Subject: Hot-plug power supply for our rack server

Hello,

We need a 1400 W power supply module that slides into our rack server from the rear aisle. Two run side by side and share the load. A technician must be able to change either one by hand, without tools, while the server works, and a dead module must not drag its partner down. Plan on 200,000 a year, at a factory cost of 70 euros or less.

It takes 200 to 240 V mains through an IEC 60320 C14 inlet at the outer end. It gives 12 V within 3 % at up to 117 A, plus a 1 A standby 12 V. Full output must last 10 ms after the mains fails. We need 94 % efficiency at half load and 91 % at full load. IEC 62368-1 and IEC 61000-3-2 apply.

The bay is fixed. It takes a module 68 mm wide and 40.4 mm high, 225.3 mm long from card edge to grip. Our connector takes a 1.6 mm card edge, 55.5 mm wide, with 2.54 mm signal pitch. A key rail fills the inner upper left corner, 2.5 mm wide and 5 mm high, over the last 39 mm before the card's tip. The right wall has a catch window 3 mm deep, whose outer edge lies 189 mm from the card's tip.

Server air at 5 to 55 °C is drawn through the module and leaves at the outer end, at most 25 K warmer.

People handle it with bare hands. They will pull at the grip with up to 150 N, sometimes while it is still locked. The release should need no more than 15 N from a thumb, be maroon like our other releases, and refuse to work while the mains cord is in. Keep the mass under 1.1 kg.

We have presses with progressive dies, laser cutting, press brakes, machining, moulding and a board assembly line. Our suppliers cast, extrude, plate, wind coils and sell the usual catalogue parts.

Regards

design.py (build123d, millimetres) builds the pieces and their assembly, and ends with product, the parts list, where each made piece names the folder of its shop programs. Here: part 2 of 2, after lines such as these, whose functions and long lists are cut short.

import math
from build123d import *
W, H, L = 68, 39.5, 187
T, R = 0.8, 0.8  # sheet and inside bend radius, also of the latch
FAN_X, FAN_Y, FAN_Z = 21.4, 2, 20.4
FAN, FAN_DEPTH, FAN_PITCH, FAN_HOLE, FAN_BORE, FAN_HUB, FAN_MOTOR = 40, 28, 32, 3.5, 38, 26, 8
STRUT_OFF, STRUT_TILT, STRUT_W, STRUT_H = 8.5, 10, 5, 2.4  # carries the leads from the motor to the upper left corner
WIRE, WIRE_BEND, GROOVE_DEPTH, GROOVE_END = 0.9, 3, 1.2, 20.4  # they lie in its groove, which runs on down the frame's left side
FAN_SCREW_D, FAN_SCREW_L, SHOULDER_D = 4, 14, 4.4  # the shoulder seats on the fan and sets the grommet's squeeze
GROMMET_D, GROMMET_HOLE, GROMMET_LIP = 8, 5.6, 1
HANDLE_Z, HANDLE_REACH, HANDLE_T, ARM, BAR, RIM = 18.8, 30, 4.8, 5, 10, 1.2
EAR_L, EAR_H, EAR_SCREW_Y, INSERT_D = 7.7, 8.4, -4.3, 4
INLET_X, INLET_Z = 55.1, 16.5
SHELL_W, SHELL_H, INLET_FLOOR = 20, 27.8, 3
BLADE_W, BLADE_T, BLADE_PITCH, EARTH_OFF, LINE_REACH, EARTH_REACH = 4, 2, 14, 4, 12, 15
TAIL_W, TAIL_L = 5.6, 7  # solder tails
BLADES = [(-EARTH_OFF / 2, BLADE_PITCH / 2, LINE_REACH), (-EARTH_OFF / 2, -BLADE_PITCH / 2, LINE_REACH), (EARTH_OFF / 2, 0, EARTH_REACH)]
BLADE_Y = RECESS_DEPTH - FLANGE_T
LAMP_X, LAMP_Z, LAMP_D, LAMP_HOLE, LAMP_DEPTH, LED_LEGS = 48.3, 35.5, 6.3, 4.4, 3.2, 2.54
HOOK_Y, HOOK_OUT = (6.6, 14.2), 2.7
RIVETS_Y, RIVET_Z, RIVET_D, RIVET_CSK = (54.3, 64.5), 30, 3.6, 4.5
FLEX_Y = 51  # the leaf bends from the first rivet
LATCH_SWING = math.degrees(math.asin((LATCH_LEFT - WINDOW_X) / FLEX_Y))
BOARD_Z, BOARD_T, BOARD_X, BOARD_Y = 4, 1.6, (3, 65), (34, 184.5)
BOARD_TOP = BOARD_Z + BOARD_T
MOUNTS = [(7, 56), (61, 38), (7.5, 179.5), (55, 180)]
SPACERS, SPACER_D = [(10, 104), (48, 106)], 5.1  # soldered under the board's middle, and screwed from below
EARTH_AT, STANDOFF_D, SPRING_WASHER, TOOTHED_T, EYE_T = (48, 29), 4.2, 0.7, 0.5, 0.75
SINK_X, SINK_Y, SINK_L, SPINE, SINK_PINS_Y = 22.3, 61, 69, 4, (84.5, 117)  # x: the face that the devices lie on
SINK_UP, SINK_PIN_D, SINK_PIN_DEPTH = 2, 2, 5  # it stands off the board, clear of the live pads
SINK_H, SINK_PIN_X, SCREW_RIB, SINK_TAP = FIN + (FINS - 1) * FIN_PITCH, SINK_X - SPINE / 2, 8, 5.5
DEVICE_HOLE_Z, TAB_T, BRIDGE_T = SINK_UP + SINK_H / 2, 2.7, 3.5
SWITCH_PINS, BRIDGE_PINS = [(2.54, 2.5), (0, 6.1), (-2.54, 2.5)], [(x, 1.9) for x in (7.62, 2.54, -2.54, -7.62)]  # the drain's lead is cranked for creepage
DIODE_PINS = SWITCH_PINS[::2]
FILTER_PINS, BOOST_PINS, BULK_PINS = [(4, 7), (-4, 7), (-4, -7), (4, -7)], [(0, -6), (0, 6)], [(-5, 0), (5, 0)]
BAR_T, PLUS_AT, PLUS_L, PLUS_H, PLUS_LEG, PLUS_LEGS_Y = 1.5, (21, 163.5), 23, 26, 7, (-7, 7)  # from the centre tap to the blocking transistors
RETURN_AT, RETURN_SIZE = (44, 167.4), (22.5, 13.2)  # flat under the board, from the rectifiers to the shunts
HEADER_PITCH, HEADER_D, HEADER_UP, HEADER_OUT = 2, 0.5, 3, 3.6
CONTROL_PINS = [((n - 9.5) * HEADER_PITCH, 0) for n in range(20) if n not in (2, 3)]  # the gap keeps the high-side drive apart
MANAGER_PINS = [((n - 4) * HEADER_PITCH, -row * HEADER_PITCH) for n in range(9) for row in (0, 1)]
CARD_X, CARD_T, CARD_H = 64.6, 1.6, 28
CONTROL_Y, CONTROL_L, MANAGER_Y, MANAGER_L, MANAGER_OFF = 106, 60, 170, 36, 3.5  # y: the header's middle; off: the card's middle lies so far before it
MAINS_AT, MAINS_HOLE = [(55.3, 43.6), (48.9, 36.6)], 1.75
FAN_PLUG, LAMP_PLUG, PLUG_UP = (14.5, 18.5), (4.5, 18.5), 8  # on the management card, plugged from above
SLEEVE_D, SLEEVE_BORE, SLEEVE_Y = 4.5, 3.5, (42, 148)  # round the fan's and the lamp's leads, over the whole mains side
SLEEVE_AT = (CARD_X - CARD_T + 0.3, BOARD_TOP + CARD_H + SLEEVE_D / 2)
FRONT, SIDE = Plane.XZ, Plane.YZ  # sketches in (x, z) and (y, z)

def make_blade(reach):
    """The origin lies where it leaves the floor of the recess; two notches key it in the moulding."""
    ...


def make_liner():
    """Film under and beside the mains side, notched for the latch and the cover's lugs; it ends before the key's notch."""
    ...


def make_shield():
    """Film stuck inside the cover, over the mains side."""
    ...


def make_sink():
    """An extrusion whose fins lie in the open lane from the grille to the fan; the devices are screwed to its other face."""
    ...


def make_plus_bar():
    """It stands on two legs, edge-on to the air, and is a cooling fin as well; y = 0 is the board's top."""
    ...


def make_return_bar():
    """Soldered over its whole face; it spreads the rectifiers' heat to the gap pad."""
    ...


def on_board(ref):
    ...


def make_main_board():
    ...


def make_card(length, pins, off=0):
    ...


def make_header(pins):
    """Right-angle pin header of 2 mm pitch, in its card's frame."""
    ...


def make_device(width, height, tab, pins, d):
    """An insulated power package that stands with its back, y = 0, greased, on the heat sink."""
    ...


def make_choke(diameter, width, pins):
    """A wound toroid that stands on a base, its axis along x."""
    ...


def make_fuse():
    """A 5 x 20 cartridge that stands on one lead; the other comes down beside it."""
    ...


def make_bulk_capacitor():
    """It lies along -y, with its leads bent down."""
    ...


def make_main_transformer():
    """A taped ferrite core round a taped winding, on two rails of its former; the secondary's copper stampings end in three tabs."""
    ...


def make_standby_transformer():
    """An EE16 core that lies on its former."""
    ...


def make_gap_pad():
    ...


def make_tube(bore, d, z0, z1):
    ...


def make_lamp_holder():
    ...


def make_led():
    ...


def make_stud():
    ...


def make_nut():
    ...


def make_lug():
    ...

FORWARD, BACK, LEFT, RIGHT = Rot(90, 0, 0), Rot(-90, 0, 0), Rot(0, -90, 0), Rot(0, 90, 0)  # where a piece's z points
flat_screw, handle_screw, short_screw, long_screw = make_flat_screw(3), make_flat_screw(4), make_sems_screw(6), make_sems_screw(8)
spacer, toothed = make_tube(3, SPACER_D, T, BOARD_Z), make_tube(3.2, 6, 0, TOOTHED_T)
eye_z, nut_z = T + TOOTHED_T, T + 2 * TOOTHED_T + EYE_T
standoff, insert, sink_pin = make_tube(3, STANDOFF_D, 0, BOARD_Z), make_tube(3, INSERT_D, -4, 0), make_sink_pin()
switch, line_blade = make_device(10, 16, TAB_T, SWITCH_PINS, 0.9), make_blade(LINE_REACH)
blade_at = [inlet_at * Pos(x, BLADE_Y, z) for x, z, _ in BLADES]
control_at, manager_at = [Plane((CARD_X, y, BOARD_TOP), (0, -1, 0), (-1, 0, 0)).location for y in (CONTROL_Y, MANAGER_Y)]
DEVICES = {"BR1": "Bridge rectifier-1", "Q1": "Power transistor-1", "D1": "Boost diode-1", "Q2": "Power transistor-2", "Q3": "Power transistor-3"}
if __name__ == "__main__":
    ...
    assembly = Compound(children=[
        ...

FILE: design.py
        blade_at[2] * make_blade(EARTH_REACH),  # Earth blade
        Pos(LAMP_X, 0, LAMP_Z) * FORWARD * make_lamp_holder(),  # Lamp holder
        Pos(LAMP_X, LAMP_DEPTH + 1, LAMP_Z) * FORWARD * make_led(),  # Status LED
        *[Pos(at) * standoff for at in MOUNTS],  # Standoff
        *[Pos(at) * spacer for at in SPACERS],  # Board spacer
        *[Pos(*at, BOARD_TOP) * short_screw for at in MOUNTS],  # Board screw
        Pos(EARTH_AT) * make_stud(),  # Earth stud
        *[Pos(*EARTH_AT, z) * toothed for z in (T, eye_z + EYE_T)],  # Toothed washer
        Pos(*EARTH_AT, eye_z) * make_lug(),  # Earth lug
        Pos(*EARTH_AT, nut_z) * make_nut(),  # Earth nut
        Pos() * make_liner(),  # Liner
        Pos() * make_shield(),  # Cover insulator
        Pos(0, 0, BOARD_Z) * make_main_board(),  # Main board
        control_at * make_card(CONTROL_L, CONTROL_PINS),  # Control card
        control_at * make_header(CONTROL_PINS),  # Control header
        manager_at * make_card(MANAGER_L, MANAGER_PINS, MANAGER_OFF),  # Management card
        manager_at * make_header(MANAGER_PINS),  # Management header
        Pos(SINK_X, SINK_Y, BOARD_TOP + SINK_UP) * make_sink(),  # Heat sink
        *[Pos(SINK_PIN_X, y, BOARD_TOP) * sink_pin for y in SINK_PINS_Y],  # Sink pin
        on_board("BR1") * make_device(22, 18, BRIDGE_T, BRIDGE_PINS, 1.2),  # Bridge rectifier
        *[on_board(ref) * switch for ref in ("Q1", "Q2", "Q3")],  # Power transistor
        on_board("D1") * make_device(10, 16, TAB_T, DIODE_PINS, 0.9),  # Boost diode
        *[on_board(ref) * Pos(0, BRIDGE_T if ref == "BR1" else TAB_T, DEVICE_HOLE_Z) * BACK * long_screw for ref in DEVICES],  # Device screw
        on_board("F1") * make_fuse(),  # Mains fuse
        *[on_board(ref) * make_choke(23, 12, FILTER_PINS) for ref in ("L3", "L1")],  # Filter choke
        on_board("L2") * make_choke(30, 15, BOOST_PINS),  # Boost choke
        on_board("C1") * make_bulk_capacitor(),  # Bulk capacitor
        on_board("T1") * make_main_transformer(),  # Main transformer
        on_board("T2") * make_standby_transformer(),  # Standby transformer
        Pos(*PLUS_AT, BOARD_TOP) * SIDE.location * make_plus_bar(),  # Plus busbar
        Pos(*RETURN_AT, BOARD_Z - BAR_T / 2) * make_return_bar(),  # Return busbar
        Pos() * make_gap_pad(),  # Thermal pad
        Pos(SLEEVE_AT[0], 0, SLEEVE_AT[1]) * BACK * make_tube(SLEEVE_BORE, SLEEVE_D, *SLEEVE_Y),  # Lead sleeve
    ])

    def copies(name, *numbers):
        return [f"{name}-{n}" for n in numbers]

    def put(*names, way=(0, 0, 1), travel=50):
        return {"put": list(names), "from": way, "travel": travel}

    def bought(name, material, finish, grams, **more):
        return {"bought": name, "material": material, "finish": finish, "grams": grams, **more}

    def screw(name, grams, d, pitch, start, end, finish="zinc steel"):
        return bought(name, "zinc steel", finish, grams, threads=[{"male": True, "d": d, "pitch": pitch, "from": [0, 0, -start], "to": [0, 0, -end]}])

    def lead(d, finish, *points):
        return {"d": d, "finish": finish, "through": [["case", at, way] for at, way in points]}

    X, Y, Z, NX, NY, NZ = (1, 0, 0), (0, 1, 0), (0, 0, 1), (-1, 0, 0), (0, -1, 0), (0, 0, -1)
    FAN_NAME = "fan 40 x 28 12 V 18 W 30 CFM 1100 Pa, four wires, ball bearings"
    HEAVY = ["Filter choke-1", "Filter choke-2", "Boost choke-1", "Bulk capacitor-1", "Main transformer-1"]
    UPRIGHT = ["Mains fuse-1", *HEAVY, "Standby transformer-1", "Plus busbar-1"]
    line, neutral, earth = [(INLET_X + x, BLADE_Y + INLET_FLOOR + TAIL_L - 0.5, INLET_Z + z) for x, z, _ in BLADES]
    fan_plug, lamp_plug = [Vector(CARD_X - CARD_T - 2.5, MANAGER_Y - x, BOARD_TOP + y + PLUG_UP) for x, y in (FAN_PLUG, LAMP_PLUG)]

    def sleeved(n):
        """The nth of six leads that lie in a ring."""
        off = Vector(0, 0, 1.1).rotate(Axis.Y, 30 + 60 * n)
        return [((SLEEVE_AT[0] + off.X, y, SLEEVE_AT[1] + off.Z), Y) for y in SLEEVE_Y]

    def fan_lead(n, colour, pin):
        """From the motor along the strut, down the frame's side, and across above the filter to the sleeve."""
        off, face, side = STRUT_OFF + (n - 1.5) * WIRE, GROOVE_DEPTH / 2, GROOVE_END + GROOVE_DEPTH / 2
        strut = Plane((FAN_X, FAN_Y, FAN_Z), NX, Z).rotated((0, STRUT_TILT, 0))
        root, knee, heel, rear = [tuple(strut.from_local_coords((out, -back, off))) for out, back in
                                  ((math.sqrt(FAN_HUB ** 2 / 4 - off ** 2), face), (side - WIRE_BEND, face), (side, face + WIRE_BEND), (side, FAN_DEPTH))]
        across = [((x, BOARD_Y[0] + 1, H - 6 + n * WIRE), X) for x in (8, 56)]
        return lead(WIRE, f"{colour} plastic", (root, tuple(strut.x_dir)), (knee, tuple(strut.x_dir)), (heel, Y), (rear, Y), *across, *sleeved(n + 2),
                    (tuple(fan_plug + (0, HEADER_PITCH * (pin - 2.5), 0)), NZ))

    product = {
        "name": "1400 W hot-plug server power supply", "yearly": 200000, "part_of": "rack server",
        "pieces": {
            "Base": {"folder": "base", "material": "galvanised steel DX51D", "finish": "zinc steel"},
            "Cover": {"folder": "cover", "material": "galvanised steel DX51D", "finish": "zinc steel"},
            "Handle stay": {"folder": "handle_stay", "material": "galvanised steel DX51D", "finish": "zinc steel"},
            "Latch": {"folder": "latch", "material": "stainless steel 304", "finish": "stainless steel", "flexible": True},  # rolled half-hard, yield 760 MPa; tumbled before it is riveted in
            "Thumb pad": {"folder": "thumb_pad", "material": "PC-ABS V0", "finish": "#8a4a5c plastic"},
            "Handle": {"folder": "handle", "material": "PA6-GF30 V0", "finish": "black plastic"},
            "Inlet body": {"folder": "inlet_body", "material": "PBT-GF30 V0", "finish": "#1f6fc0 plastic"},
            "Line blade": {"folder": "line_blade", "material": "brass C260", "finish": "nickel"},
            "Earth blade": {"folder": "earth_blade", "material": "brass C260", "finish": "nickel"},
            "Liner": {"folder": "liner", "material": "PC V0", "finish": "black plastic", "flexible": True},
            "Cover insulator": {"folder": "cover_insulator", "material": "PC V0", "finish": "black plastic", "flexible": True},
            "Heat sink": {"folder": "heat_sink", "material": "aluminium 6063-T6", "finish": "aluminium"},
            "Plus busbar": {"folder": "plus_busbar", "material": "copper", "finish": "tin"},
            "Return busbar": {"folder": "return_busbar", "material": "copper", "finish": "tin"},
            "Main board": {"folder": "main_board", "material": "FR4"},
            "Control card": {"folder": "control_card", "material": "FR4"},
            "Management card": {"folder": "management_card", "material": "FR4"},
            "Fan frame": bought(FAN_NAME, "pbt, glass-filled", "dark grey plastic", 32),
            "Fan rotor": bought(FAN_NAME, "pbt, glass-filled, on a steel ring magnet", "black plastic", 23),
            "Fan grommet": bought("rubber grommet for a 5.6 mm hole, bore 4.4, 0.8 mm panel", "rubber", "black rubber", 0.1),
            "Fan screw": screw("thread-forming fan screw 4 x 14, shoulder 4.4 x 3, pan head 7", 1.3, FAN_SCREW_D, -1.8, GROMMET_LIP + FAN_Y, FAN_SCREW_L, "nickel"),
            "Flat screw": screw("undercut countersunk screw M3 x 3, cross recess, with locking patch", 0.2, 3, 0.5, 0.7, 3),

            "Handle screw": screw("undercut countersunk screw M3 x 4, cross recess, with locking patch", 0.3, 3, 0.5, 0.7, 4),
            "Board screw": screw("pan screw M3 x 6 with captive spring washer, JIS B 1188", 0.7, 3, 0.5, 0, 6 - SPRING_WASHER),
            "Device screw": screw("pan screw M3 x 8 with captive spring washer, JIS B 1188", 0.8, 3, 0.5, 0, 8 - SPRING_WASHER),
            "Earth stud": screw("self-clinching stud M3 x 6 for sheet from 0.5 mm", 0.4, 3, 0.5, -6, -1.5),
            "Earth nut": {"bought": "ISO4032 M3"},
            "Board spacer": bought("surface-mount threaded spacer M3 x 3.2, tinned", "steel", "tin", 0.3,
                                   threads=[{"male": False, "d": 3, "pitch": 0.5, "from": [0, 0, T], "to": [0, 0, BOARD_Z]}]),
            "Thermal pad": bought("insulating gap pad 2.5 mm, 3 W/mK, V0, one side tacky", "silicone", "grey rubber", 3),
            "Lead sleeve": bought("insulating sleeve, bore 3.5, wall 0.5, 4 kV, 200 C, VW-1", "silicone on glass braid", "black rubber", 1),
            "Handle insert": {"bought": "INSERT M3x4", "finish": "nickel"},
            "Standoff": bought("self-clinching standoff M3 x 4 for sheet from 0.63 mm", "zinc steel", "zinc steel", 0.3,
                               threads=[{"male": False, "d": 3, "pitch": 0.5, "from": [0, 0, BOARD_Z], "to": [0, 0, 0]}]),
            **{name: bought("countersunk tubular rivet 3.6 x 0.3, as set, grips 1.6", "steel", "blackened steel", 0.1, set=True) for name in ("Latch rivet", "Stay rivet")},
            "Toothed washer": bought("toothed lock washer DIN 6798 A 3.2", "spring steel", "zinc steel", 0.1),
            "Earth lug": bought("crimp ring terminal M3, 0.5-1.5 mm2", "copper, tinned", "tin", 0.4),
            "Lamp holder": bought("snap-in holder for a 3 mm LED", "pa6", "black plastic", 0.1),
            "Status LED": {"bought": "LED 3", "finish": "#2f8f4f clear"},
            "Control header": bought("pin header 1x20, 2 mm pitch, right angle, two pins left out", "brass in pa6", "black plastic", 0.6),
            "Management header": bought("pin header 2x9, 2 mm pitch, right angle", "brass in pa6", "black plastic", 0.6),
            "Sink pin": bought("knurled solder pin 2 x 8.8 with a shoulder, tinned", "brass", "tin", 0.2),
            "Bridge rectifier": bought("bridge rectifier GBU 800 V 25 A, loss 13 W", "epoxy", "black plastic", 4),
            "Power transistor": bought("MOSFET 600 V 60 mOhm, insulated TO-220, loss 6 W", "epoxy", "black plastic", 2),
            "Boost diode": bought("silicon carbide diode 650 V 10 A, insulated TO-220, loss 5 W", "epoxy", "black plastic", 2),
            "Mains fuse": bought("ceramic fuse 5 x 20 T12.5 A 250 V, with leads, sleeved", "ceramic", "white ceramic", 1.5),
            "Filter choke": bought("common-mode choke 2 x 4.5 mH 10 A, loss 3 W", "copper on a nanocrystalline core", "copper", 20),
            "Boost choke": bought("boost choke 480 uH 9 A, wrapped in polyester tape, loss 8 W", "copper on a powder core", "copper", 60),
            "Bulk capacitor": bought("electrolytic capacitor 680 uF 450 V 105 C, 30 x 50, ripple 2.5 A at 105 C and 4.7 A at 70 C", "aluminium", "black plastic", 55),
            "Main transformer": bought("resonant transformer PQ32/30, 16 : 1 : 1, 57 uH with 7.5 uH leakage, reinforced insulation, "
                                       "core wrapped in three layers of polyester tape, loss 14 W", "copper on ferrite", "yellow plastic", 130),
            "Standby transformer": bought("flyback transformer EE16, 12 V and 18 V, reinforced insulation, loss 1 W", "copper on ferrite", "yellow plastic", 9)},
        "bodies": {"case": ["Base-1"], "rotor": ["Fan rotor-1"]},
        "joins": [*[[c, "Base-1", "press"] for c in [*copies("Standoff", 1, 2, 3, 4), "Earth stud-1"]],  # clinched: the head sinks flush and the sheet flows into its groove
                  *[[c, "Handle-1", "press"] for c in copies("Handle insert", 1, 2)],  # knurled and set hot
                  *[[c, "Base-1", "snap"] for c in [*copies("Fan grommet", 1, 2, 3, 4), "Lamp holder-1"]],
                  *[[c, held, "stake"] for c in copies("Latch rivet", 1, 2) for held in ("Latch-1", "Cover-1")],
                  *[[c, held, "stake"] for c in copies("Stay rivet", 1, 2) for held in ("Handle stay-1", "Base-1")],
                  *[["Inlet body-1", c, "overmould"] for c in ("Line blade-1", "Line blade-2", "Earth blade-1")],
                  *[[c, "Heat sink-1", "press"] for c in copies("Sink pin", 1, 2)],
                  *[[c, "Main board-1", "solder"] for c in [*UPRIGHT, *DEVICES.values(), *copies("Sink pin", 1, 2), *copies("Board spacer", 1, 2),
                                                           "Return busbar-1", "Control header-1", "Management header-1"]],
                  *[[c, "Main board-1", "glue"] for c in (*HEAVY, "Control card-1", "Management card-1")],
                  ["Lead sleeve-1", "Control card-1", "glue"], ["Thermal pad-1", "Base-1", "glue"],
                  ["Control header-1", "Control card-1", "solder"], ["Management header-1", "Management card-1", "solder"],
                  ["Thumb pad-1", "Latch-1", "press"], ["Status LED-1", "Lamp holder-1", "press"], ["Cover insulator-1", "Cover-1", "glue"]],  # the film is self-adhesive
        "joints": [{"name": "fan", "type": "hinge", "on": "case", "moves": "rotor", "at": [FAN_X, FAN_Y, FAN_Z], "axis": Y}],
        "limbs": [{"name": "latch", "of": "Latch-1", "box": [[FAN_X, -HANDLE_REACH, 0], [W + 5, FLEX_Y, H]], "at": [W - 1.5 * T, FLEX_Y, RIVET_Z], "axis": NZ,
                   "range": [0, LATCH_SWING], "with": ["Thumb pad-1"]}],
        "stops": [{"joint": "latch", "at": 0, "between": ["latch", "Cover-1"]}, {"joint": "latch", "at": LATCH_SWING, "between": ["latch", "Base-1"]}],
        "cables": [lead(2.2, "brown plastic", (line, Y), ((54.5, 37, 22), Y), ((*MAINS_AT[0], BOARD_TOP), NZ)),  # hooked through the tails, soldered and sleeved
                   lead(2.2, "blue plastic", (neutral, Y), ((51, 32, 13), Y), ((*MAINS_AT[1], BOARD_TOP), NZ)),
                   lead(2.2, "green plastic", (earth, Y), ((63, EARTH_AT[1], 11), NZ), ((EARTH_AT[0] + 9, EARTH_AT[1], eye_z + 1.65), NX)),
                   *[fan_lead(n, *wire) for n, wire in enumerate((("black", 1), ("blue", 3), ("brown", 4), ("red", 2)))],
                   *[lead(1, finish, ((LAMP_X + side * LED_LEGS / 2, LAMP_DEPTH + 5, LAMP_Z), Y), ((56 + side, 30, LAMP_Z), Y), *sleeved(int(side > 0)),
                          (tuple(lamp_plug + (0, side, 0)), NZ)) for side, finish in ((-1, "black plastic"), (1, "red plastic"))]],  # black is the cathode, on pin 1
        "order": [
            put("Base-1"), {"put": ["Handle stay-1"], "path": [[0, EAR_L + 2, 0], [0, 0, 50]]}, put(*copies("Stay rivet", 1, 2), way=NZ),
            put(*copies("Standoff", 1, 2, 3, 4), "Earth stud-1", way=NZ), put(*copies("Fan grommet", 1, 2, 3, 4), "Lamp holder-1", way=NY),
            {"group": "handle", "steps": [put("Handle-1"), put("Handle insert-1", way=NX), put("Handle insert-2", way=X)]},
            put("@handle", way=NY), put("Handle screw-1", way=NX), put("Handle screw-2", way=X),
            put("Fan frame-1", "Fan rotor-1"), put(*copies("Fan screw", 1, 2, 3, 4), way=NY), put("Status LED-1", way=Y),
            {"group": "inlet", "steps": [put("Line blade-1", "Line blade-2", "Earth blade-1"), put("Inlet body-1", way=NY)]},  # moulded round them
            put("@inlet", way=X),
            put("Toothed washer-1"), put("Earth lug-1"), put("Toothed washer-2"), put("Earth nut-1"), put("Liner-1"), put("Thermal pad-1"),
            {"group": "sink", "steps": [put("Heat sink-1"), put(*copies("Sink pin", 1, 2), way=NZ), put(*DEVICES.values(), way=X), put(*copies("Device screw", 1, 2, 3, 4, 5), way=X)]},
            {"group": "control", "steps": [put("Control card-1"), put("Control header-1", way=NX)]},
            {"group": "management", "steps": [put("Management card-1"), put("Management header-1", way=NX)]},
            {"group": "board", "steps": [put("Main board-1"), put("Return busbar-1", *copies("Board spacer", 1, 2), way=NZ),
                                         put("@control"), put("@management"), put("@sink"), put(*UPRIGHT)]},
            put("@board"), put(*copies("Board screw", 1, 2, 3, 4)), put(*copies("Flat screw", 4, 5), way=NZ), put("Lead sleeve-1"),
            {"group": "cover", "steps": [put("Cover-1"), put("Cover insulator-1", way=NZ), {"put": ["Latch-1"], "path": [[-6, 0, 0], [0, 0, -50]]},
                                         put(*copies("Latch rivet", 1, 2), way=X), put("Thumb pad-1", way=NY)]},
            {"put": ["@cover"], "path": [[7, 0, 0], [0, 0, 50]]},  # down beside its place, then sideways, over the board's tab
            put("Flat screw-1", way=X), put(*copies("Flat screw", 2, 3), way=NX)],
        "show": [{"light": True, "seconds": 0.5}, {"move": {"fan": 2160}, "seconds": 3, "steady": True}, {"light": False, "seconds": 0.5},
                 {"move": {"latch": LATCH_SWING}, "seconds": 1}, {"move": {"latch": 0}, "seconds": 1}],
        "spec": {"size": [W + HOOK_OUT, 225.3, 40.4], "grams": 910, "volts": 230, "watts": 1400, "ambient": 55,
                 "mates": [["Inlet body-1", "C14"], ["Base-1", "fan 40 seat"]],
                 "swap": {"pull": NY, "grip": "Handle-1", "release": "latch", "tools": False},
                 "air": {"in": Y, "watts": 140, "rise": 20},
                 "amps": {"Line blade-1": 8, "Line blade-2": 8, "Plus busbar-1": 117, "Return busbar-1": 117}, "live": {"Line blade-1": 240, "Line blade-2": 240},
                 "loads": [{"on": "Handle-1", "newtons": 150, "way": NY, "at": [FAN_X, BAR - HANDLE_REACH, HANDLE_Z]}]},
    }
